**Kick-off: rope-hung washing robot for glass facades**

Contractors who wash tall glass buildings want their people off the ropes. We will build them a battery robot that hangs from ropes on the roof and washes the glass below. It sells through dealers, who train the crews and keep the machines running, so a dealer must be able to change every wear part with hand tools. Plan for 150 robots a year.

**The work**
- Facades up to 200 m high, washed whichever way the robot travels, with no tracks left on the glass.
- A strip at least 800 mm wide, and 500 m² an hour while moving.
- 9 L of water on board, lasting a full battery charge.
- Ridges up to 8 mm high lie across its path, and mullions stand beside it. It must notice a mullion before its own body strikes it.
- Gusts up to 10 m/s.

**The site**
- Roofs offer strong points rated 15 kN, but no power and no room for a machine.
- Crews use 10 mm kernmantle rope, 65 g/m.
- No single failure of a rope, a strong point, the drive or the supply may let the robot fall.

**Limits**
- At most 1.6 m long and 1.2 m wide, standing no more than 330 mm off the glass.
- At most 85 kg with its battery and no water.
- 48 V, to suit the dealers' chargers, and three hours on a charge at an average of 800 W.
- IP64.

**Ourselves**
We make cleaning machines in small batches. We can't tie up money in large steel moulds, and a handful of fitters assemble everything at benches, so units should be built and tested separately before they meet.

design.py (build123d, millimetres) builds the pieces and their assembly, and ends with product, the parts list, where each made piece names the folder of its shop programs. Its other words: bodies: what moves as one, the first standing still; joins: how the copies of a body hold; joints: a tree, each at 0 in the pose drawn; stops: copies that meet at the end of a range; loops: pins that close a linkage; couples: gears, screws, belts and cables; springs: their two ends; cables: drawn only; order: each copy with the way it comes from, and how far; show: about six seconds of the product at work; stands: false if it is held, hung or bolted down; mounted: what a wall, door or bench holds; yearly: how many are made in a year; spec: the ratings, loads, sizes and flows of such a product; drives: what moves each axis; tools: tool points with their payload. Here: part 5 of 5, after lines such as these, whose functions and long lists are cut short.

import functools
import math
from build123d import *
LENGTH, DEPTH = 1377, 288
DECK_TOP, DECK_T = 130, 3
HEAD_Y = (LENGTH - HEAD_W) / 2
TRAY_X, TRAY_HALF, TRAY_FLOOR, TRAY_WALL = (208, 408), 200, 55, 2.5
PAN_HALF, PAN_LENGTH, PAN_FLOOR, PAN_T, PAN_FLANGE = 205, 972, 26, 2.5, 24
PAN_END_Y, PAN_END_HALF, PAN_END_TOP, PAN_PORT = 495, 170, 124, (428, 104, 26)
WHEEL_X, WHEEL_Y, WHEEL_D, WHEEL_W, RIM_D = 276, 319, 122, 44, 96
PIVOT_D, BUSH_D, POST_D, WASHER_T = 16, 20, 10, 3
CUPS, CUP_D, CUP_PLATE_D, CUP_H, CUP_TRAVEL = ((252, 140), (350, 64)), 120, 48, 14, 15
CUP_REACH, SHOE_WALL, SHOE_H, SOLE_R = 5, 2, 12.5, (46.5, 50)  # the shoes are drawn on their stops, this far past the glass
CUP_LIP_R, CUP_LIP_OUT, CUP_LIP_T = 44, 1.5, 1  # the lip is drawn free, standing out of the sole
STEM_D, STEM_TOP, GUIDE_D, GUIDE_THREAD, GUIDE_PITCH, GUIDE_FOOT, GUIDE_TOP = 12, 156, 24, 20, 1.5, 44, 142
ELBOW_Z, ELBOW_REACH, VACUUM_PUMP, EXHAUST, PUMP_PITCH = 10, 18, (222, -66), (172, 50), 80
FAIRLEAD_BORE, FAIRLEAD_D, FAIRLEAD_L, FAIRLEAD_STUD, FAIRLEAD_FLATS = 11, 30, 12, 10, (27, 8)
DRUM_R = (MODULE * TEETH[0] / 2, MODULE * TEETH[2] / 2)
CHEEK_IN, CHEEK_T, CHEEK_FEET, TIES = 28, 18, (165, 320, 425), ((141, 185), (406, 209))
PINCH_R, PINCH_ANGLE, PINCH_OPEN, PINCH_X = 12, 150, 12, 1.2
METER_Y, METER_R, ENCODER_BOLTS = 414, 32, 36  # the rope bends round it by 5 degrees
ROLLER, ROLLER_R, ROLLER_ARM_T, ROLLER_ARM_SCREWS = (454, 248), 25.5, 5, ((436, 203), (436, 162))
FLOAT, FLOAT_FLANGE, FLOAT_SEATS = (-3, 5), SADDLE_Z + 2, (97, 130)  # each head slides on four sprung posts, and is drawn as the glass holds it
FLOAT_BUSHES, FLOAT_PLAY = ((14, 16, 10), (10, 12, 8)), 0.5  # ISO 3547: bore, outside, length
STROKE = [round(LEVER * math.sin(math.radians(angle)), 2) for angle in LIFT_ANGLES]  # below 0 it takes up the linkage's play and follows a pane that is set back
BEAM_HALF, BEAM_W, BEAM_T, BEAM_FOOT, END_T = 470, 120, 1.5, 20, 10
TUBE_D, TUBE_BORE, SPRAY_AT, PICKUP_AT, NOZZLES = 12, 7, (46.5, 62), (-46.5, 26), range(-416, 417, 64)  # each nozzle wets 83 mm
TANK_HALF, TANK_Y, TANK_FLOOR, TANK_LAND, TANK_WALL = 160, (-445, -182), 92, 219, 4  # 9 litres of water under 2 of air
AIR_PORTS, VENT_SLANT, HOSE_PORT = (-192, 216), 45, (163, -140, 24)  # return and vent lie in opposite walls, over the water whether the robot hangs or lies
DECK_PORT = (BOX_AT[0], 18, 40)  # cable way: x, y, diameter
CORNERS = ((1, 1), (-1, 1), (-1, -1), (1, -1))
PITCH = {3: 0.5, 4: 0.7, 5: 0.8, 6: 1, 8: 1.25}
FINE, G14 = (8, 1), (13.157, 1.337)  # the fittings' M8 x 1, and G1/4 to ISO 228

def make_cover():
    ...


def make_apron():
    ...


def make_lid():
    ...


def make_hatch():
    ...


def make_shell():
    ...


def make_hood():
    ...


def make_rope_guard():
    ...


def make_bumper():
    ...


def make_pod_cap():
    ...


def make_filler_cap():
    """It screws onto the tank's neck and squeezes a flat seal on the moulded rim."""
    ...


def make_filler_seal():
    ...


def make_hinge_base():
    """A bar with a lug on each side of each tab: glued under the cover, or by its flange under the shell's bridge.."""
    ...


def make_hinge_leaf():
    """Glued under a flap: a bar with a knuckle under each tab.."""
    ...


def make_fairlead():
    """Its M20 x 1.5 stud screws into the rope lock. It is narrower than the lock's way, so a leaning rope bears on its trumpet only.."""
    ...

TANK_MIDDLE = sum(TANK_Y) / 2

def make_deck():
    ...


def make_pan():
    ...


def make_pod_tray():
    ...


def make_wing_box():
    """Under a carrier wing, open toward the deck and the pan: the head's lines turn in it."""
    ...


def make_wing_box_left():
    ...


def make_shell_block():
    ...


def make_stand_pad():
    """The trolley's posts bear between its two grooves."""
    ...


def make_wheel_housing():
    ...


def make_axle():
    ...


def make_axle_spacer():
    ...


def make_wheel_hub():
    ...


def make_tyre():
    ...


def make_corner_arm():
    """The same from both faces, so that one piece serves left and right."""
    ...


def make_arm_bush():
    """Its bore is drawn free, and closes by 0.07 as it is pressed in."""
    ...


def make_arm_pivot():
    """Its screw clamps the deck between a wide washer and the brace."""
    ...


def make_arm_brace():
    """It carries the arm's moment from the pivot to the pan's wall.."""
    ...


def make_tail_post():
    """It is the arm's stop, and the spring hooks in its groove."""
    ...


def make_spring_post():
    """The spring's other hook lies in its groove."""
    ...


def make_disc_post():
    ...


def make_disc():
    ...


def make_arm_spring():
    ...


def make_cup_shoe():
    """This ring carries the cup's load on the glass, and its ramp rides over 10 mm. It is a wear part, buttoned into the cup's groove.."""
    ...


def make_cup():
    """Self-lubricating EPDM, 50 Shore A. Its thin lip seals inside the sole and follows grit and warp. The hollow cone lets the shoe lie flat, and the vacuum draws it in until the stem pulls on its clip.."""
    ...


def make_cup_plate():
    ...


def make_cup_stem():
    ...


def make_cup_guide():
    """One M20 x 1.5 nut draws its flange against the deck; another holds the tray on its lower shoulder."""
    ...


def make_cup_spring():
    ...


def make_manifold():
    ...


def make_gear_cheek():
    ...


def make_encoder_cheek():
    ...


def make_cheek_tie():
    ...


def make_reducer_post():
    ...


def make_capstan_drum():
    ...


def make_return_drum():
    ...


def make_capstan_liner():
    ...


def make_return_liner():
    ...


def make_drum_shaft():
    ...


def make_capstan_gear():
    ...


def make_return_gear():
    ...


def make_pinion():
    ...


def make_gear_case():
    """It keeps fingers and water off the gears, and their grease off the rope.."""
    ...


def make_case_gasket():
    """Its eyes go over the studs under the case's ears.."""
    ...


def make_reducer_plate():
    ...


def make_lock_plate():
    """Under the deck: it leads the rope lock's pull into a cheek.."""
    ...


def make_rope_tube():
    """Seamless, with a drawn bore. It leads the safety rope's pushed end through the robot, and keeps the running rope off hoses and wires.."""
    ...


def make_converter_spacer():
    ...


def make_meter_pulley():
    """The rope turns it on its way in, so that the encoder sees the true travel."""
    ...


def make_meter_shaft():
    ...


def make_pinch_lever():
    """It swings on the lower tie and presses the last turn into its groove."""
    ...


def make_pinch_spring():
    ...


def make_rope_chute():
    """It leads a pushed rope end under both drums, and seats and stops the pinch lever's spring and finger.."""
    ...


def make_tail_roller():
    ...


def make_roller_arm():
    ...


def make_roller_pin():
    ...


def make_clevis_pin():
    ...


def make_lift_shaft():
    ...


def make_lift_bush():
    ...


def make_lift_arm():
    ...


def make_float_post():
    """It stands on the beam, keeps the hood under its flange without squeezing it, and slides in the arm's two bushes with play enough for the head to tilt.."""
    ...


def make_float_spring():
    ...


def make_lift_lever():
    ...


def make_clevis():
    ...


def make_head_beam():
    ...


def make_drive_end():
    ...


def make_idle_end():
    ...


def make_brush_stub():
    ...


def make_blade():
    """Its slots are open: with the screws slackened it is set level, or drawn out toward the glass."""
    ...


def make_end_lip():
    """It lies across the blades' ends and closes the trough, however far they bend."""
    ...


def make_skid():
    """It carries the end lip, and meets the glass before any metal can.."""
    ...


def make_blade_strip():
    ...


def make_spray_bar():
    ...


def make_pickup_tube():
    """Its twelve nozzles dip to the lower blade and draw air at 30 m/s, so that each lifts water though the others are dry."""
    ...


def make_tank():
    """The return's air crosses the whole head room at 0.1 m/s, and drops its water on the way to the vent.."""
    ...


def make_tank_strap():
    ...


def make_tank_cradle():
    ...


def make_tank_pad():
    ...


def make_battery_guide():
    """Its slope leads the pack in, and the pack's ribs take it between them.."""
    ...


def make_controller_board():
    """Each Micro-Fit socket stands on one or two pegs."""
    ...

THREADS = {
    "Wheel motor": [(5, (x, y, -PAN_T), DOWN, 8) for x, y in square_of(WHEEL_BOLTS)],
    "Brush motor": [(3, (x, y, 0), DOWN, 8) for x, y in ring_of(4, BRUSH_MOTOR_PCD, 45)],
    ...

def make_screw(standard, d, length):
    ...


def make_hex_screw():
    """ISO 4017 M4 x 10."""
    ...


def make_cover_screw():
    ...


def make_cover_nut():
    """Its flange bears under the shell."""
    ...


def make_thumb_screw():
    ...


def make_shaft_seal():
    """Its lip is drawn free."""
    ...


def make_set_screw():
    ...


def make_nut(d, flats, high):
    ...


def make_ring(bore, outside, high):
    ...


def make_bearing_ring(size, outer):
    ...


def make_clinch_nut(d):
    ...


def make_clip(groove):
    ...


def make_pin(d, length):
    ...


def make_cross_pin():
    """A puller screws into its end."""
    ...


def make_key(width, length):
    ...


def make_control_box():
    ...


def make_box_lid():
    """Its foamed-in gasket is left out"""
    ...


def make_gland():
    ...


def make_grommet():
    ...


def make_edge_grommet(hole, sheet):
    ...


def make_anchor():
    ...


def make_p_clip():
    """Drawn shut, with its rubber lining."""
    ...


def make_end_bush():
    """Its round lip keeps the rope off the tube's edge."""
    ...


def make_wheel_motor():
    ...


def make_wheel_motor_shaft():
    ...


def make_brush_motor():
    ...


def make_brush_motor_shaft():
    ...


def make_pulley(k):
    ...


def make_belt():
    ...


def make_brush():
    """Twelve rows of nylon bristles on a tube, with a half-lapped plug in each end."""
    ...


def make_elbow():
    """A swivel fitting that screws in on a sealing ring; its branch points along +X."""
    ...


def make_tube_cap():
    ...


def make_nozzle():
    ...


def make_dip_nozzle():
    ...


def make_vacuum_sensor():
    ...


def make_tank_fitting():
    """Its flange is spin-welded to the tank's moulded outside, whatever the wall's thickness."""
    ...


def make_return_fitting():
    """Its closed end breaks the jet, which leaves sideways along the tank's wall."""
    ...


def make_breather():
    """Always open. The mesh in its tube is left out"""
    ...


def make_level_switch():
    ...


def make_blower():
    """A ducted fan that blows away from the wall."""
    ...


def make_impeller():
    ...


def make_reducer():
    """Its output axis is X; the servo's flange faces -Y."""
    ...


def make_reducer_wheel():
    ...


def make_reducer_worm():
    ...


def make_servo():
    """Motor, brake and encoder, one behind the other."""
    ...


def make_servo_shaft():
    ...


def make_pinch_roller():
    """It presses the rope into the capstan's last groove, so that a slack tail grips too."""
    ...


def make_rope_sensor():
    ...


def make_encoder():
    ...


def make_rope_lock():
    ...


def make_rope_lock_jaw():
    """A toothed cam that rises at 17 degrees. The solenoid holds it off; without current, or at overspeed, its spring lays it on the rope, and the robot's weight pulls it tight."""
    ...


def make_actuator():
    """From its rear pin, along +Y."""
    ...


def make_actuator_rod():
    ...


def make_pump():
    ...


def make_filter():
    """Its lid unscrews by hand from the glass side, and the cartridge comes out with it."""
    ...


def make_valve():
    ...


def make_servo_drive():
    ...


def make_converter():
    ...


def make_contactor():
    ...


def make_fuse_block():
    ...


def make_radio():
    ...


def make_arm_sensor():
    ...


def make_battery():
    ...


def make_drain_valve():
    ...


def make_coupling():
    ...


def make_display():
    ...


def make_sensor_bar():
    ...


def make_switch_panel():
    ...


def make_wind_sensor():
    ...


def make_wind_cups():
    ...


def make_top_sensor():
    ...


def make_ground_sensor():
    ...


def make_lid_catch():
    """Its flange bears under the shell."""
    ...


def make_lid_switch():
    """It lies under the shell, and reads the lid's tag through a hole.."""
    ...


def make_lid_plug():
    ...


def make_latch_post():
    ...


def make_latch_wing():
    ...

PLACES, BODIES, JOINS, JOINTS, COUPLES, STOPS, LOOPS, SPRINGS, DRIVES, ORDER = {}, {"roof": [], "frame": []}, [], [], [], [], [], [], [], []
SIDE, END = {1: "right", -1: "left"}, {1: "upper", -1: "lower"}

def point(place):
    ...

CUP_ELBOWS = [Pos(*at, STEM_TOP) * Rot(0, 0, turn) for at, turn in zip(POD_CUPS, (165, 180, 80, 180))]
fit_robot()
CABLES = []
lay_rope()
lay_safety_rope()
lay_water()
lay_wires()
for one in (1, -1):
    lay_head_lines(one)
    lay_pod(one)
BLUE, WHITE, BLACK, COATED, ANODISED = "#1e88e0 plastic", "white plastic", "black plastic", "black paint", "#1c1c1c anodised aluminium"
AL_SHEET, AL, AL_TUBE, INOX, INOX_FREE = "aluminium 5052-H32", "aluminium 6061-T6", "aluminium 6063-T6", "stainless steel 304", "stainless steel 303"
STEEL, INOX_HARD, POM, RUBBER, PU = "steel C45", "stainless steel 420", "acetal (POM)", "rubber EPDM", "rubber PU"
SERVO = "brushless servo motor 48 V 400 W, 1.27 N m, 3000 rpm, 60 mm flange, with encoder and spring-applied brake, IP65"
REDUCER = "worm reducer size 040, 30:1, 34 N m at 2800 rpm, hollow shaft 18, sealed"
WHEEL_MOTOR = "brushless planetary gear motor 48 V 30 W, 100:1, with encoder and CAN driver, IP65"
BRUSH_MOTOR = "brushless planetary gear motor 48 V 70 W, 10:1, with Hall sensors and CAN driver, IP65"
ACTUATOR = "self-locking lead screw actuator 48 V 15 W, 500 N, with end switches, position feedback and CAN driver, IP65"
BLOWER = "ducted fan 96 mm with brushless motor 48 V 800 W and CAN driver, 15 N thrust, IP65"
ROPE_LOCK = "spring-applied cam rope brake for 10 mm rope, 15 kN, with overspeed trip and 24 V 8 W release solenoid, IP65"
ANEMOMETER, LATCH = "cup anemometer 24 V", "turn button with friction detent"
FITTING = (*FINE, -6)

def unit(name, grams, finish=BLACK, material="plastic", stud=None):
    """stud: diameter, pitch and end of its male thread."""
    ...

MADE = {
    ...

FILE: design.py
    "Clevis pin": (INOX_FREE, "stainless steel"),
    "Head beam": (AL_SHEET, ANODISED),
    "Drive end": (AL, ANODISED),
    "Idle end": (AL, ANODISED),
    "Brush stub": (INOX_FREE, "stainless steel"),
    "Blade": (RUBBER, "black rubber"),
    "End lip": (RUBBER, "black rubber"),
    "Skid": (POM, BLACK),
    "Blade strip": (AL_SHEET, ANODISED),
    "Spray bar": (AL_TUBE, "aluminium"),
    "Pickup tube": (AL_TUBE, "aluminium"),
    "Tank": ("HDPE", "#e6e6dc plastic"),
    "Tank strap": (INOX, "stainless steel"),
    "Tank cradle": (INOX, "stainless steel"),
    "Tank pad": ("foam", "black rubber"),
    "Battery guide": (AL, "aluminium"),
    "Controller board": ("FR4", "green plastic"),
}
BOUGHT = {
    "Battery": unit("lithium battery pack 48 V 51 Ah with protection board, thermistor, remote on/off input and plug, IP67", 14000, "dark grey plastic", "aluminium"),
    "Servo": unit(SERVO, 1800, "black paint", "steel"),
    "Servo shaft": unit(SERVO, 85, "steel", "steel"),
    "Reducer": unit(REDUCER, 1600, "grey paint", "aluminium"),
    "Reducer wheel": unit(REDUCER, 480, "brass", "bronze"),
    "Reducer worm": unit(REDUCER, 220, "steel", "steel"),
    "Pinch roller": unit("urethane roller 24 x 11.6, 90 Shore A, on an 8 mm plain bush", 8, "#d9a441 plastic"),
    "Encoder": unit("magnetic encoder 14 bit, CAN, 24 V, sealed", 30),
    "Rope sensor": unit("optical proximity switch M8 x 1 with lock nut, background suppression, 30 mm range, 24 V, IP67", 15, "stainless steel", "stainless steel", (*FINE, 1 - CHEEK_T)),
    "Rope lock": unit(ROPE_LOCK, 660, "black paint", "steel"),
    "Rope lock jaw": unit(ROPE_LOCK, 38, "steel", "steel"),
    "Servo drive": unit("potted servo drive 48 V 15 A, 45 A peak, CAN, with brake output and limit inputs, IP67", 420, "black paint", "aluminium"),
    "Converter": unit("DC converter 48 V to 24 V 20 A, sealed", 480, "aluminium", "aluminium"),
    "Contactor": unit("potted contactor 48 V 100 A, coil 24 V, with precharge and auxiliary contact, IP67", 320),
    "Fuse block": unit("sealed fuse box 58 V with 80 A main fuse, one live and four switched branch fuses, IP67", 180),
    "Radio": unit("remote control receiver 2.4 GHz with inertial sensor, CAN, 24 V, IP67", 70),
    "Control box": unit("ABS enclosure 200 x 120 x 55 with brass inserts, drilled for eight glands, IP65", 190, "grey plastic"),
    "Box lid": unit("enclosure lid 200 x 120 with gasket, IP65", 85, "grey plastic"),
    "Wheel motor": unit(WHEEL_MOTOR, 620, "black paint", "steel"),
    "Wheel motor shaft": unit(WHEEL_MOTOR, 20, "steel", "steel"),
    "Brush motor": unit(BRUSH_MOTOR, 380, "black paint", "steel"),
    "Brush motor shaft": unit(BRUSH_MOTOR, 15, "steel", "steel"),
    "Brush pulley": unit("timing pulley HTD 3M, 29 teeth, 12 mm bore", 16, "aluminium", "aluminium"),
    "Motor pulley": unit("timing pulley HTD 3M, 22 teeth, flanged, 8 mm bore", 10, "aluminium", "aluminium"),
    "Belt": unit("timing belt HTD 225-3M, 10 wide", 6, "black rubber", "rubber"),
    "Brush": unit("roller brush 74 x 884, nylon bristles on an aluminium tube, with half-lapped ends", 1100, "dark grey plastic", "aluminium"),
    "Actuator": unit(ACTUATOR, 520, "dark grey paint", "aluminium"),
    "Actuator rod": unit(ACTUATOR, 90, "stainless steel", "steel"),
    "Blower": unit(BLOWER, 560, BLACK, "aluminium"),
    "Impeller": unit(BLOWER, 60, BLACK, "aluminium"),
    "Pump": unit("diaphragm water pump 24 V 20 W, 4 bar, self-priming, with bypass, IP65", 480),
    "Vacuum pump": unit("brushless diaphragm vacuum pump for air and water 24 V 40 W, 40 L/min, with speed input, IP65", 550),
    "Filter": unit("water filter 20 micron with screw lid and washable cartridge", 220, WHITE),
    "Valve": unit("three-way solenoid pinch valve 24 V 4 W, IP65", 110),
    "Drain valve": unit("drain and fill valve with two G1/4 ports and a 6 mm push-in port, hand-worked", 170),
    "Coupling": unit("quick coupling G1/4", 25, "stainless steel", "stainless steel", (*G14, -9)),
    "Check valve": unit("swivel elbow M8 x 1 for 6 mm hose, with vacuum check valve and 0.8 mm bleed", 12, stud=FITTING),
    "Tube elbow": unit("swivel elbow M8 x 1 for 8 mm hose", 10, stud=FITTING),
    "Elbow": unit("swivel elbow M8 x 1 for 6 mm hose", 8, stud=FITTING),
    "Tube cap": unit("screw plug M8 x 1 with sealing ring", 4, "stainless steel", "stainless steel", FITTING),
    "Nozzle": unit("mist nozzle M4, 0.2 mm orifice, 80 degree cone", 2, "stainless steel", "stainless steel", (4, 0.7, -2.5)),
    "Dip nozzle": unit("hose nipple M4, 1.5 mm bore", 1, "stainless steel", "stainless steel", (4, 0.7, -2.5)),
    "Vacuum sensor": unit("pressure sensor -100 to 0 kPa, M8 x 1, 24 V", 25, "stainless steel", "stainless steel", (8, 1, -7)),
    "Tank fitting": unit("spin-weld tank elbow, polyethylene, 14 mm hole", 5, material="HDPE"),
    "Return fitting": unit("spin-weld tank elbow with splash cap, polyethylene, 14 mm hole", 7, material="HDPE"),
    "Breather": unit("spin-weld tank vent elbow with mesh demister, polyethylene, 12 mm bore", 12, material="HDPE"),
    "Level switch": unit("capacitive water level switch 24 V, IP67, in a polyethylene spin-weld holder", 12, material="HDPE"),
    "Arm sensor": unit("inductive proximity switch 24 V, IP67", 15),
    "Sensor bar": unit("ultrasonic obstacle sensor bar, CAN, 24 V, IP67, self-adhesive", 70),
    "Switch panel": unit("sealed panel with stop button and power switch, self-adhesive", 60),
    "Display": unit("status display 24 V, sealed", 90),
    "Wind sensor": unit(ANEMOMETER, 35, WHITE),
    "Wind cups": unit(ANEMOMETER, 12, WHITE),
    "Top sensor": unit("ultrasonic range switch 24 V, 30 mm head, IP67", 35, WHITE),
    "Ground sensor": unit("ultrasonic range switch 24 V, flush, IP67", 15),
    "Lid catch": unit("flanged magnetic catch, 14 mm hole, 40 N", 9, "stainless steel", "steel"),
    "Striker": unit("magnet striker disc 11 x 1", 1, "stainless steel", "stainless steel"),
    "Lid switch": unit("RFID-coded safety switch 24 V, 0.5 A output, IP67", 20),
    "Lid tag": unit("RFID tag for the safety switch, disc 11 x 2", 1),
    "Lid plug": unit("snap-in dome plug, 14 mm hole", 1, "grey plastic"),
    "Thumb screw": unit("captive knurled thumb screw M6 x 16 with retaining washer", 25, "stainless steel", "stainless steel", (6, 1, -16)),
    "Shaft seal": unit("radial shaft seal DIN 3760 AS 22 x 32 x 7, NBR, stainless spring", 7, "black rubber", "rubber NBR"),
    "Float bush 14": unit("plain bush ISO 3547 14 x 16 x 10, PTFE compound, dry running", 1, "#d9c56a plastic"),
    "Float bush 10": unit("plain bush ISO 3547 10 x 12 x 8, PTFE compound, dry running", 0.5, "#d9c56a plastic"),
    "Cross pin": unit("pull dowel ISO 8735 6 m6 x 32, hardened stainless", 7, "stainless steel", "stainless steel"),
    "Latch post": unit(LATCH, 2),
    "Latch wing": unit(LATCH, 3),
    "Cover screw": unit("captive coin-slot screw M5 x 12, white head", 4, "white paint", "stainless steel", (5, 0.8, -12)),
    "Cover nut": unit("bonding nut M5 with 22 mm flange", 6, "stainless steel", "stainless steel"),
    "Grommet": unit("rubber hose grommet, 28 mm hole, for 20 mm hose", 10, "black rubber", "rubber"),
    "Rope anchor": {**unit("rope terminal with eye, 15 kN", 90, "stainless steel", "stainless steel"), "prop": True},
    "P-clip": unit("rubber-lined P-clip DIN 3016, 14 x 12, stainless", 7, "stainless steel", "stainless steel"),
    "End bush": unit("push-on conduit end bush for 14 mm tube, polyamide", 2, material="PA6"),
    "Gland": {"bought": "GLAND M12"},
    "Magnet": {"bought": "MAGNET 6x3"},
    "Hinge pin": {"bought": "ISO2338 3x60", "material": "stainless steel"},
    "Clinch nut M4": {"bought": "CLINCH M4"},
    "Clinch nut M5": {"bought": "CLINCH M5"},
    "Clinch nut M6": {"bought": "CLINCH M6"},
    "Clip 6": {"bought": "DIN6799 6", "material": "stainless steel", "finish": "stainless steel"},
    "Clip 9": {"bought": "DIN6799 9", "material": "stainless steel", "finish": "stainless steel"},
    "Guide nut": {**unit("polyamide nut M20 x 1.5", 5, material="PA6"), "threads": [{"male": False, "d": GUIDE_THREAD, "pitch": GUIDE_PITCH, "from": [0, 0, 0], "to": [0, 0, 10]}]},
    "Gland nut": {"bought": "ISO4035 M12x1.5 A2"},
    "Lock nut M5": {"bought": "ISO10511 M5x0.8 A2"},
    "Axle washer": unit("shaft end washer 5.3 x 22 x 2", 6, "stainless steel", "stainless steel"),
    "Post washer": unit("washer ISO 7093 M6", 3, "blackened steel", "stainless steel"),
    "Wide washer": unit("washer 8.4 x 32 x 3", 18, "stainless steel", "stainless steel"),
    "Key 5x14": unit("parallel key DIN 6885 A 5 x 5 x 14, A4", 3, "stainless steel", "stainless steel"),
    "Key 6x40": unit("parallel key DIN 6885 A 6 x 6 x 40, A4", 11, "stainless steel", "stainless steel"),
    "Key 8x20": unit("parallel key DIN 6885 A 8 x 7 x 20, A4", 8, "stainless steel", "stainless steel"),
    "Key 8x40": unit("parallel key DIN 6885 A 8 x 7 x 40, A4", 17, "stainless steel", "stainless steel"),
    "Bearing 608 outer": {"bought": "BEARING 608", "material": "stainless steel"},
    "Bearing 608 inner": {"bought": "BEARING 608", "material": "stainless steel"},
    "Bearing 6001 outer": {"bought": "BEARING 6001", "material": "stainless steel"},
    "Bearing 6001 inner": {"bought": "BEARING 6001", "material": "stainless steel"},
    "Bearing 6002 outer": {"bought": "BEARING 6002", "material": "stainless steel"},
    "Bearing 6002 inner": {"bought": "BEARING 6002", "material": "stainless steel"},
    "Bearing 6205 outer": {"bought": "BEARING 6205", "material": "stainless steel"},
    "Bearing 6205 inner": {"bought": "BEARING 6205", "material": "stainless steel"},
    "Screw M5x12": {"bought": "ISO4762 M5x12 A2"},
    "Screw M5x16": {"bought": "ISO4762 M5x16 A2"},
    "Screw M5x25": {"bought": "ISO4762 M5x25 A2"},
    "Screw M5x30": {"bought": "ISO4762 M5x30 A2"},
    "Screw M6x12": {"bought": "ISO4762 M6x12 A2"},
    "Screw M6x16": {"bought": "ISO4762 M6x16 A2"},
    "Screw M6x20": {"bought": "ISO4762 M6x20 A2"},
    "Screw M6x25": {"bought": "ISO4762 M6x25 A2"},
    "Screw M6x70": {"bought": "ISO4762 M6x70 A2"},
    "Screw M8x16": {"bought": "ISO4762 M8x16 A2"},
    "Screw M8x25": {"bought": "ISO4762 M8x25 A2"},
    "Button screw M3x8": {"bought": "ISO7380 M3x8 A2"},
    "Button screw M3x16": {"bought": "ISO7380 M3x16 A2"},
    "Button screw M4x8": {"bought": "ISO7380 M4x8 A2"},
    "Button screw M4x10": {"bought": "ISO7380 M4x10 A2"},
    "Button screw M4x12": {"bought": "ISO7380 M4x12 A2"},
    "Button screw M4x16": {"bought": "ISO7380 M4x16 A2"},
    "Button screw M4x20": {"bought": "ISO7380 M4x20 A2"},
    "Button screw M4x30": {"bought": "ISO7380 M4x30 A2"},
    "Button screw M5x12": {"bought": "ISO7380 M5x12 A2"},
    "Button screw M6x12": {"bought": "ISO7380 M6x12 A2"},
    "Hex screw M4x10": {"bought": "ISO4017 M4x10 A2"},
    "Tapping screw 3.5x13": {"bought": "TAPPING 3.5x13 A2"},
    "Set screw M4x6": {"bought": "ISO4026 M4x6 A2"},
    "Pan grommet": unit("rubber grommet, 26 mm hole", 3, "black rubber", "rubber"),
    "Deck grommet": unit("rubber grommet, 40 mm hole", 5, "black rubber", "rubber"),
    "Hose grommet": unit("rubber grommet, 24 mm hole", 3, "black rubber", "rubber"),
    "Exhaust grommet": unit("rubber grommet, 13 mm hole", 1, "black rubber", "rubber"),
}
# Every screw in metal goes in with medium threadlocker, and every keyed hub goes on with marine grease; the parts marked A2 are stainless.
for part in BOUGHT.values():
    if part["bought"].endswith(" A2"):
        part["material"] = "stainless steel"
# All ball bearings are stainless and sealed on both sides (2RS), which their short names leave out
for tapped_unit, rows in THREADS.items():
    BOUGHT[tapped_unit]["threads"] = [{"male": False, "d": d, "pitch": {**PITCH, G14[0]: G14[1], GUIDE_THREAD: GUIDE_PITCH}[d], "from": list(at), "to": list(Vector(at) + Vector(along) * depth)} for d, at, along, depth in rows]

# The M20 x 1.5 threads of the made pieces
STUDS = {name: {"threads": [{"male": True, "d": GUIDE_THREAD, "pitch": GUIDE_PITCH, "from": [0, 0, low], "to": [0, 0, high]} for low, high in spans]}
         for name, spans in (("Fairlead", [(-FAIRLEAD_STUD, 0)]), ("Cup guide", [(GUIDE_FOOT, TRAY_FLOOR), (DECK_TOP, GUIDE_TOP)]))}

FLOWS = [{"of": "water", "bar": 4, "in": point((-BEAM_HALF - ELBOW_Z, HEAD_Y + SPRAY_AT[0] - 15, SPRAY_AT[1])), "out": point((NOZZLES[-1], HEAD_Y + SPRAY_AT[0], SPRAY_AT[1])), "bore": 3},
         {"of": "air", "bar": 0.12, "in": point((*CUPS[0], CUP_H + 2)), "out": point(CUP_ELBOWS[0] * Pos(15, 0, ELBOW_Z)), "bore": 3}]


def copies(piece, part):
    return [place * part for place in PLACES[piece]]


def travel(mm):
    wheels = {f"{END[b]} {SIDE[a]} wheel": math.degrees(2 * mm / WHEEL_D) for a, b in CORNERS}
    return {"capstan": math.degrees(mm / DRUM_R[0]), "meter pulley": math.degrees(mm / METER_R), "tail roller": -math.degrees(mm / ROLLER_R), "pinch roller": -math.degrees(mm / PINCH_R), **wheels}


def spinning(turns):
    return {"upper brush": 360 * turns, "lower brush": -360 * turns, "right blower": 720 * turns, "left blower": 720 * turns, "wind cups": 120 * turns}


if __name__ == "__main__":
    assembly = Compound(children=[
        *copies("Shell", make_shell()),  # Shell
        *copies("Cover", make_cover()),  # Cover
        *copies("Apron", make_apron()),  # Apron
        *copies("Lid", make_lid()),  # Lid
        *copies("Hatch", make_hatch()),  # Hatch
        *copies("Hood", make_hood()),  # Hood
        *copies("Pod tray", make_pod_tray()),  # Pod tray
        *copies("Rope guard", make_rope_guard()),  # Rope guard
        *copies("Bumper", make_bumper()),  # Bumper
        *copies("Pod cap", make_pod_cap()),  # Pod cap
        *copies("Filler cap", make_filler_cap()),  # Filler cap
        *copies("Filler seal", make_filler_seal()),  # Filler seal
        *copies("Hinge base", make_hinge_base()),  # Hinge base
        *copies("Hinge leaf", make_hinge_leaf()),  # Hinge leaf
        *copies("Fairlead", make_fairlead()),  # Fairlead
        *copies("Deck", make_deck()),  # Deck
        *copies("Chassis pan", make_pan()),  # Chassis pan
        *copies("Wing box", make_wing_box()),  # Wing box
        *copies("Wing box left", make_wing_box_left()),  # Wing box left
        *copies("Shell block", make_shell_block()),  # Shell block
        *copies("Stand pad", make_stand_pad()),  # Stand pad
        *copies("Wheel housing", make_wheel_housing()),  # Wheel housing
        *copies("Axle", make_axle()),  # Axle
        *copies("Axle spacer", make_axle_spacer()),  # Axle spacer
        *copies("Wheel hub", make_wheel_hub()),  # Wheel hub
        *copies("Tyre", make_tyre()),  # Tyre
        *copies("Corner arm", make_corner_arm()),  # Corner arm
        *copies("Arm bush", make_arm_bush()),  # Arm bush
        *copies("Arm pivot", make_arm_pivot()),  # Arm pivot
        *copies("Arm brace", make_arm_brace()),  # Arm brace
        *copies("Tail post", make_tail_post()),  # Tail post
        *copies("Spring post", make_spring_post()),  # Spring post
        *copies("Disc post", make_disc_post()),  # Disc post
        *copies("Disc", make_disc()),  # Disc
        *copies("Arm spring", make_arm_spring()),  # Arm spring
        *copies("Cup", make_cup()),  # Cup
        *copies("Cup shoe", make_cup_shoe()),  # Cup shoe
        *copies("Cup plate", make_cup_plate()),  # Cup plate
        *copies("Cup stem", make_cup_stem()),  # Cup stem
        *copies("Cup guide", make_cup_guide()),  # Cup guide
        *copies("Cup spring", make_cup_spring()),  # Cup spring
        *copies("Manifold", make_manifold()),  # Manifold
        *copies("Gear cheek", make_gear_cheek()),  # Gear cheek
        *copies("Encoder cheek", make_encoder_cheek()),  # Encoder cheek
        *copies("Cheek tie", make_cheek_tie()),  # Cheek tie
        *copies("Reducer post", make_reducer_post()),  # Reducer post
        *copies("Capstan drum", make_capstan_drum()),  # Capstan drum
        *copies("Return drum", make_return_drum()),  # Return drum
        *copies("Capstan liner", make_capstan_liner()),  # Capstan liner
        *copies("Return liner", make_return_liner()),  # Return liner
        *copies("Drum shaft", make_drum_shaft()),  # Drum shaft
        *copies("Capstan gear", make_capstan_gear()),  # Capstan gear
        *copies("Return gear", make_return_gear()),  # Return gear
        *copies("Pinion", make_pinion()),  # Pinion
        *copies("Gear case", make_gear_case()),  # Gear case
        *copies("Case gasket", make_case_gasket()),  # Case gasket
        *copies("Reducer plate", make_reducer_plate()),  # Reducer plate
        *copies("Lock plate", make_lock_plate()),  # Lock plate
        *copies("Rope tube", make_rope_tube()),  # Rope tube
        *copies("Converter spacer", make_converter_spacer()),  # Converter spacer
        *copies("Meter pulley", make_meter_pulley()),  # Meter pulley
        *copies("Meter shaft", make_meter_shaft()),  # Meter shaft
        *copies("Pinch lever", make_pinch_lever()),  # Pinch lever
        *copies("Pinch spring", make_pinch_spring()),  # Pinch spring
        *copies("Rope chute", make_rope_chute()),  # Rope chute
        *copies("Tail roller", make_tail_roller()),  # Tail roller
        *copies("Roller arm", make_roller_arm()),  # Roller arm
        *copies("Roller pin", make_roller_pin()),  # Roller pin
        *copies("Lift shaft", make_lift_shaft()),  # Lift shaft
        *copies("Lift bush", make_lift_bush()),  # Lift bush
        *copies("Lift arm", make_lift_arm()),  # Lift arm
        *copies("Float post", make_float_post()),  # Float post
        *copies("Float spring", make_float_spring()),  # Float spring
        *copies("Lift lever", make_lift_lever()),  # Lift lever
        *copies("Clevis", make_clevis()),  # Clevis
        *copies("Clevis pin", make_clevis_pin()),  # Clevis pin
        *copies("Head beam", make_head_beam()),  # Head beam
        *copies("Drive end", make_drive_end()),  # Drive end
        *copies("Idle end", make_idle_end()),  # Idle end
        *copies("Brush stub", make_brush_stub()),  # Brush stub
        *copies("Blade", make_blade()),  # Blade
        *copies("End lip", make_end_lip()),  # End lip
        *copies("Skid", make_skid()),  # Skid
        *copies("Blade strip", make_blade_strip()),  # Blade strip
        *copies("Spray bar", make_spray_bar()),  # Spray bar
        *copies("Pickup tube", make_pickup_tube()),  # Pickup tube
        *copies("Tank", make_tank()),  # Tank
        *copies("Tank strap", make_tank_strap()),  # Tank strap
        *copies("Tank cradle", make_tank_cradle()),  # Tank cradle
        *copies("Tank pad", make_tank_pad()),  # Tank pad
        *copies("Battery guide", make_battery_guide()),  # Battery guide
        *copies("Controller board", make_controller_board()),  # Controller board
        *copies("Battery", make_battery()),  # Battery
        *copies("Servo", make_servo()),  # Servo
        *copies("Servo shaft", make_servo_shaft()),  # Servo shaft
        *copies("Reducer", make_reducer()),  # Reducer
        *copies("Reducer wheel", make_reducer_wheel()),  # Reducer wheel
        *copies("Reducer worm", make_reducer_worm()),  # Reducer worm
        *copies("Pinch roller", make_pinch_roller()),  # Pinch roller
        *copies("Encoder", make_encoder()),  # Encoder
        *copies("Rope sensor", make_rope_sensor()),  # Rope sensor
        *copies("Rope lock", make_rope_lock()),  # Rope lock
        *copies("Rope lock jaw", make_rope_lock_jaw()),  # Rope lock jaw
        *copies("Servo drive", make_servo_drive()),  # Servo drive
        *copies("Converter", make_converter()),  # Converter
        *copies("Contactor", make_contactor()),  # Contactor
        *copies("Fuse block", make_fuse_block()),  # Fuse block
        *copies("Radio", make_radio()),  # Radio
        *copies("Control box", make_control_box()),  # Control box
        *copies("Box lid", make_box_lid()),  # Box lid
        *copies("Wheel motor", make_wheel_motor()),  # Wheel motor
        *copies("Wheel motor shaft", make_wheel_motor_shaft()),  # Wheel motor shaft
        *copies("Brush motor", make_brush_motor()),  # Brush motor
        *copies("Brush motor shaft", make_brush_motor_shaft()),  # Brush motor shaft
        *copies("Brush pulley", make_pulley(0)),  # Brush pulley
        *copies("Motor pulley", make_pulley(1)),  # Motor pulley
        *copies("Belt", make_belt()),  # Belt
        *copies("Brush", make_brush()),  # Brush
        *copies("Actuator", make_actuator()),  # Actuator
        *copies("Actuator rod", make_actuator_rod()),  # Actuator rod

        *copies("Blower", make_blower()),  # Blower
        *copies("Impeller", make_impeller()),  # Impeller
        *copies("Pump", make_pump()),  # Pump
        *copies("Vacuum pump", make_pump()),  # Vacuum pump
        *copies("Filter", make_filter()),  # Filter
        *copies("Valve", make_valve()),  # Valve
        *copies("Drain valve", make_drain_valve()),  # Drain valve
        *copies("Coupling", make_coupling()),  # Coupling
        *copies("Check valve", make_elbow()),  # Check valve
        *copies("Tube elbow", make_elbow()),  # Tube elbow
        *copies("Elbow", make_elbow()),  # Elbow
        *copies("Tube cap", make_tube_cap()),  # Tube cap
        *copies("Nozzle", make_nozzle()),  # Nozzle
        *copies("Dip nozzle", make_dip_nozzle()),  # Dip nozzle
        *copies("Vacuum sensor", make_vacuum_sensor()),  # Vacuum sensor
        *copies("Tank fitting", make_tank_fitting()),  # Tank fitting
        *copies("Return fitting", make_return_fitting()),  # Return fitting
        *copies("Breather", make_breather()),  # Breather
        *copies("Level switch", make_level_switch()),  # Level switch
        *copies("Arm sensor", make_arm_sensor()),  # Arm sensor
        *copies("Sensor bar", make_sensor_bar()),  # Sensor bar
        *copies("Switch panel", make_switch_panel()),  # Switch panel
        *copies("Display", make_display()),  # Display
        *copies("Wind sensor", make_wind_sensor()),  # Wind sensor
        *copies("Wind cups", make_wind_cups()),  # Wind cups
        *copies("Top sensor", make_top_sensor()),  # Top sensor
        *copies("Ground sensor", make_ground_sensor()),  # Ground sensor
        *copies("Lid catch", make_lid_catch()),  # Lid catch
        *copies("Striker", make_pin(11, 1)),  # Striker
        *copies("Lid switch", make_lid_switch()),  # Lid switch
        *copies("Lid tag", make_pin(11, 2)),  # Lid tag
        *copies("Lid plug", make_lid_plug()),  # Lid plug
        *copies("Thumb screw", make_thumb_screw()),  # Thumb screw
        *copies("Shaft seal", make_shaft_seal()),  # Shaft seal
        *copies("Float bush 14", make_ring(*FLOAT_BUSHES[0])),  # Float bush 14
        *copies("Float bush 10", make_ring(*FLOAT_BUSHES[1])),  # Float bush 10
        *copies("Cross pin", make_cross_pin()),  # Cross pin
        *copies("Latch post", make_latch_post()),  # Latch post
        *copies("Latch wing", make_latch_wing()),  # Latch wing
        *copies("Cover screw", make_cover_screw()),  # Cover screw
        *copies("Cover nut", make_cover_nut()),  # Cover nut
        *copies("Grommet", make_grommet()),  # Grommet
        *copies("Rope anchor", make_anchor()),  # Rope anchor
        *copies("P-clip", make_p_clip()),  # P-clip
        *copies("End bush", make_end_bush()),  # End bush
        *copies("Gland", make_gland()),  # Gland
        *copies("Magnet", make_pin(6, 3)),  # Magnet
        *copies("Hinge pin", make_pin(3, 60)),  # Hinge pin
        *copies("Clinch nut M4", make_clinch_nut(4)),  # Clinch nut M4
        *copies("Clinch nut M5", make_clinch_nut(5)),  # Clinch nut M5
        *copies("Clinch nut M6", make_clinch_nut(6)),  # Clinch nut M6
        *copies("Clip 6", make_clip(6)),  # Clip 6
        *copies("Clip 9", make_clip(9)),  # Clip 9
        *copies("Guide nut", make_nut(20, 30, 10)),  # Guide nut
        *copies("Gland nut", make_nut(12, 18, 6)),  # Gland nut
        *copies("Lock nut M5", make_nut(5, 8, 6.2)),  # Lock nut M5
        *copies("Axle washer", make_ring(5.3, 22, 2)),  # Axle washer
        *copies("Post washer", make_ring(6.4, 18, 1.6)),  # Post washer
        *copies("Wide washer", make_ring(8.4, 32, WASHER_T)),  # Wide washer
        *copies("Key 5x14", make_key(5, 14)),  # Key 5x14
        *copies("Key 6x40", make_key(6, 40)),  # Key 6x40
        *copies("Key 8x20", make_key(8, 20)),  # Key 8x20
        *copies("Key 8x40", make_key(8, 40)),  # Key 8x40
        *copies("Bearing 608 outer", make_bearing_ring("608", True)),  # Bearing 608 outer
        *copies("Bearing 608 inner", make_bearing_ring("608", False)),  # Bearing 608 inner
        *copies("Bearing 6001 outer", make_bearing_ring("6001", True)),  # Bearing 6001 outer
        *copies("Bearing 6001 inner", make_bearing_ring("6001", False)),  # Bearing 6001 inner
        *copies("Bearing 6002 outer", make_bearing_ring("6002", True)),  # Bearing 6002 outer
        *copies("Bearing 6002 inner", make_bearing_ring("6002", False)),  # Bearing 6002 inner
        *copies("Bearing 6205 outer", make_bearing_ring("6205", True)),  # Bearing 6205 outer
        *copies("Bearing 6205 inner", make_bearing_ring("6205", False)),  # Bearing 6205 inner
        *copies("Screw M5x12", make_screw("ISO4762", 5, 12)),  # Screw M5x12
        *copies("Screw M5x16", make_screw("ISO4762", 5, 16)),  # Screw M5x16
        *copies("Screw M5x25", make_screw("ISO4762", 5, 25)),  # Screw M5x25
        *copies("Screw M5x30", make_screw("ISO4762", 5, 30)),  # Screw M5x30
        *copies("Screw M6x12", make_screw("ISO4762", 6, 12)),  # Screw M6x12
        *copies("Screw M6x16", make_screw("ISO4762", 6, 16)),  # Screw M6x16
        *copies("Screw M6x20", make_screw("ISO4762", 6, 20)),  # Screw M6x20
        *copies("Screw M6x25", make_screw("ISO4762", 6, 25)),  # Screw M6x25
        *copies("Screw M6x70", make_screw("ISO4762", 6, 70)),  # Screw M6x70
        *copies("Screw M8x16", make_screw("ISO4762", 8, 16)),  # Screw M8x16
        *copies("Screw M8x25", make_screw("ISO4762", 8, 25)),  # Screw M8x25
        *copies("Button screw M3x8", make_screw("ISO7380", 3, 8)),  # Button screw M3x8
        *copies("Button screw M3x16", make_screw("ISO7380", 3, 16)),  # Button screw M3x16
        *copies("Button screw M4x8", make_screw("ISO7380", 4, 8)),  # Button screw M4x8
        *copies("Button screw M4x10", make_screw("ISO7380", 4, 10)),  # Button screw M4x10
        *copies("Button screw M4x12", make_screw("ISO7380", 4, 12)),  # Button screw M4x12
        *copies("Button screw M4x16", make_screw("ISO7380", 4, 16)),  # Button screw M4x16
        *copies("Button screw M4x20", make_screw("ISO7380", 4, 20)),  # Button screw M4x20
        *copies("Button screw M4x30", make_screw("ISO7380", 4, 30)),  # Button screw M4x30
        *copies("Button screw M5x12", make_screw("ISO7380", 5, 12)),  # Button screw M5x12
        *copies("Button screw M6x12", make_screw("ISO7380", 6, 12)),  # Button screw M6x12
        *copies("Hex screw M4x10", make_hex_screw()),  # Hex screw M4x10
        *copies("Tapping screw 3.5x13", make_screw("TAPPING", 3.5, 13)),  # Tapping screw 3.5x13
        *copies("Set screw M4x6", make_set_screw()),  # Set screw M4x6
        *copies("Pan grommet", make_edge_grommet(PAN_PORT[2], PAN_T)),  # Pan grommet
        *copies("Deck grommet", make_edge_grommet(DECK_PORT[2], DECK_T)),  # Deck grommet
        *copies("Hose grommet", make_edge_grommet(HOSE_PORT[2], DECK_T)),  # Hose grommet
        *copies("Exhaust grommet", make_edge_grommet(13, DECK_T)),  # Exhaust grommet
    ])

product = {
    "name": "Rope-hung facade washing robot",
    "yearly": 150,
    "pieces": {**{name: {"folder": name.lower().replace(" ", "_"), "material": material, "finish": finish, **STUDS.get(name, {})} for name, (material, finish) in MADE.items()}, **BOUGHT},
    "bodies": BODIES,
    "joins": JOINS,
    "joints": JOINTS,
    "stops": STOPS,
    "loops": LOOPS,
    "couples": COUPLES,
    "springs": SPRINGS,
    "drives": DRIVES,
    "tools": [{"on": "Tank-1", "at": point((0, TANK_MIDDLE, (TANK_FLOOR + TANK_LAND) / 2)), "payload_kg": 9}],  # a full tank
    # 48 V: battery, switched on by the panel's power switch through its protection board; 80 A main fuse (10 mm2). Only the converter (15 A) is fed ahead of the contactor.
    #   Behind it, each on its own fuse: the two blowers (17 A for seconds; 20 A, 2.5 mm2), the servo drive (15 A, 45 A peak; 40 A, 6 mm2)
    #   and the drives' bus (8 A, 16.5 A with every drive at its peak; 20 A, 2.5 mm2 and CAN), which does not pass the board.
    # 24 V, 20 A: converter, controller board; 8 A are drawn, and each harness has its own fuse on the board.
    # 5 V, 1 A and 3.3 V, 0.5 A: on the board, for its processor, CAN transceiver and gate buffer.
    # Servo: power cable, and a cable for its encoder and brake, both from the servo drive; the top, ground and rope-end sensors go to its limit inputs.
    # Wheel motors (0.75 A), actuators (0.5 A) and brush motors (2 A) carry their drivers and hang on the drives' bus, one after the other.
    # Spray pump (1 A), return pump (1.7 A) and two valves: MOSFET outputs, by the pumps' harness, which also brings in the level switch.
    # Rope encoder, both rope locks (in parallel on one MOSFET output, 0.7 A), anemometer and the servo drive's CAN: the climber's harness.
    # Each pod's harness: vacuum pump (1.7 A) and its speed input, pressure sensor, two arm sensors, and the CAN pair on which obstacle bar and blower report; the left one runs by the radio.
    #   Each open cup's bleed shows as a step in the pump's speed, and starts the blowers while the contactor is in.
    # The contactor's coil is fed through the stop button and the lid switch in series, and switched by a MOSFET, so that button, open lid, remote control or watchdog drops it:
    #   all drives and both blowers stop, the brake closes, and its auxiliary contact cuts both rope locks' feed. Only the vacuum runs on. The button's second contact tells the board.
    #   The stop button's cable also brings the lid switch its 24 V and ground.
    # The rope bay is wet and drains at the shell's rim; every electric unit and plug in it is sealed by itself.
    "cables": CABLES,
    "order": ORDER,
    "show": [
        {"move": {"upper lift": STROKE[1], "upper head": FLOAT[0], **spinning(1)}, "seconds": 0.8},
        {"move": {**travel(600), **spinning(8)}, "seconds": 3, "steady": True},
        {"move": {"upper lift": 0, "upper head": 0, "lower lift": STROKE[1], "lower head": FLOAT[0], **spinning(10)}, "seconds": 0.8},
        {"move": {**travel(200), **spinning(15)}, "seconds": 2, "steady": True},
    ],
    "stands": False,
    "mounted": ["Rope anchor-1", "Rope anchor-2"],
    "spec": {"size": [1052, DEPTH + CUP_REACH + CUP_LIP_OUT, LENGTH], "grams": 67000, "volts": 48, "watts": 800, "ip": 64, "run_hours": 3, "flows": FLOWS},
}
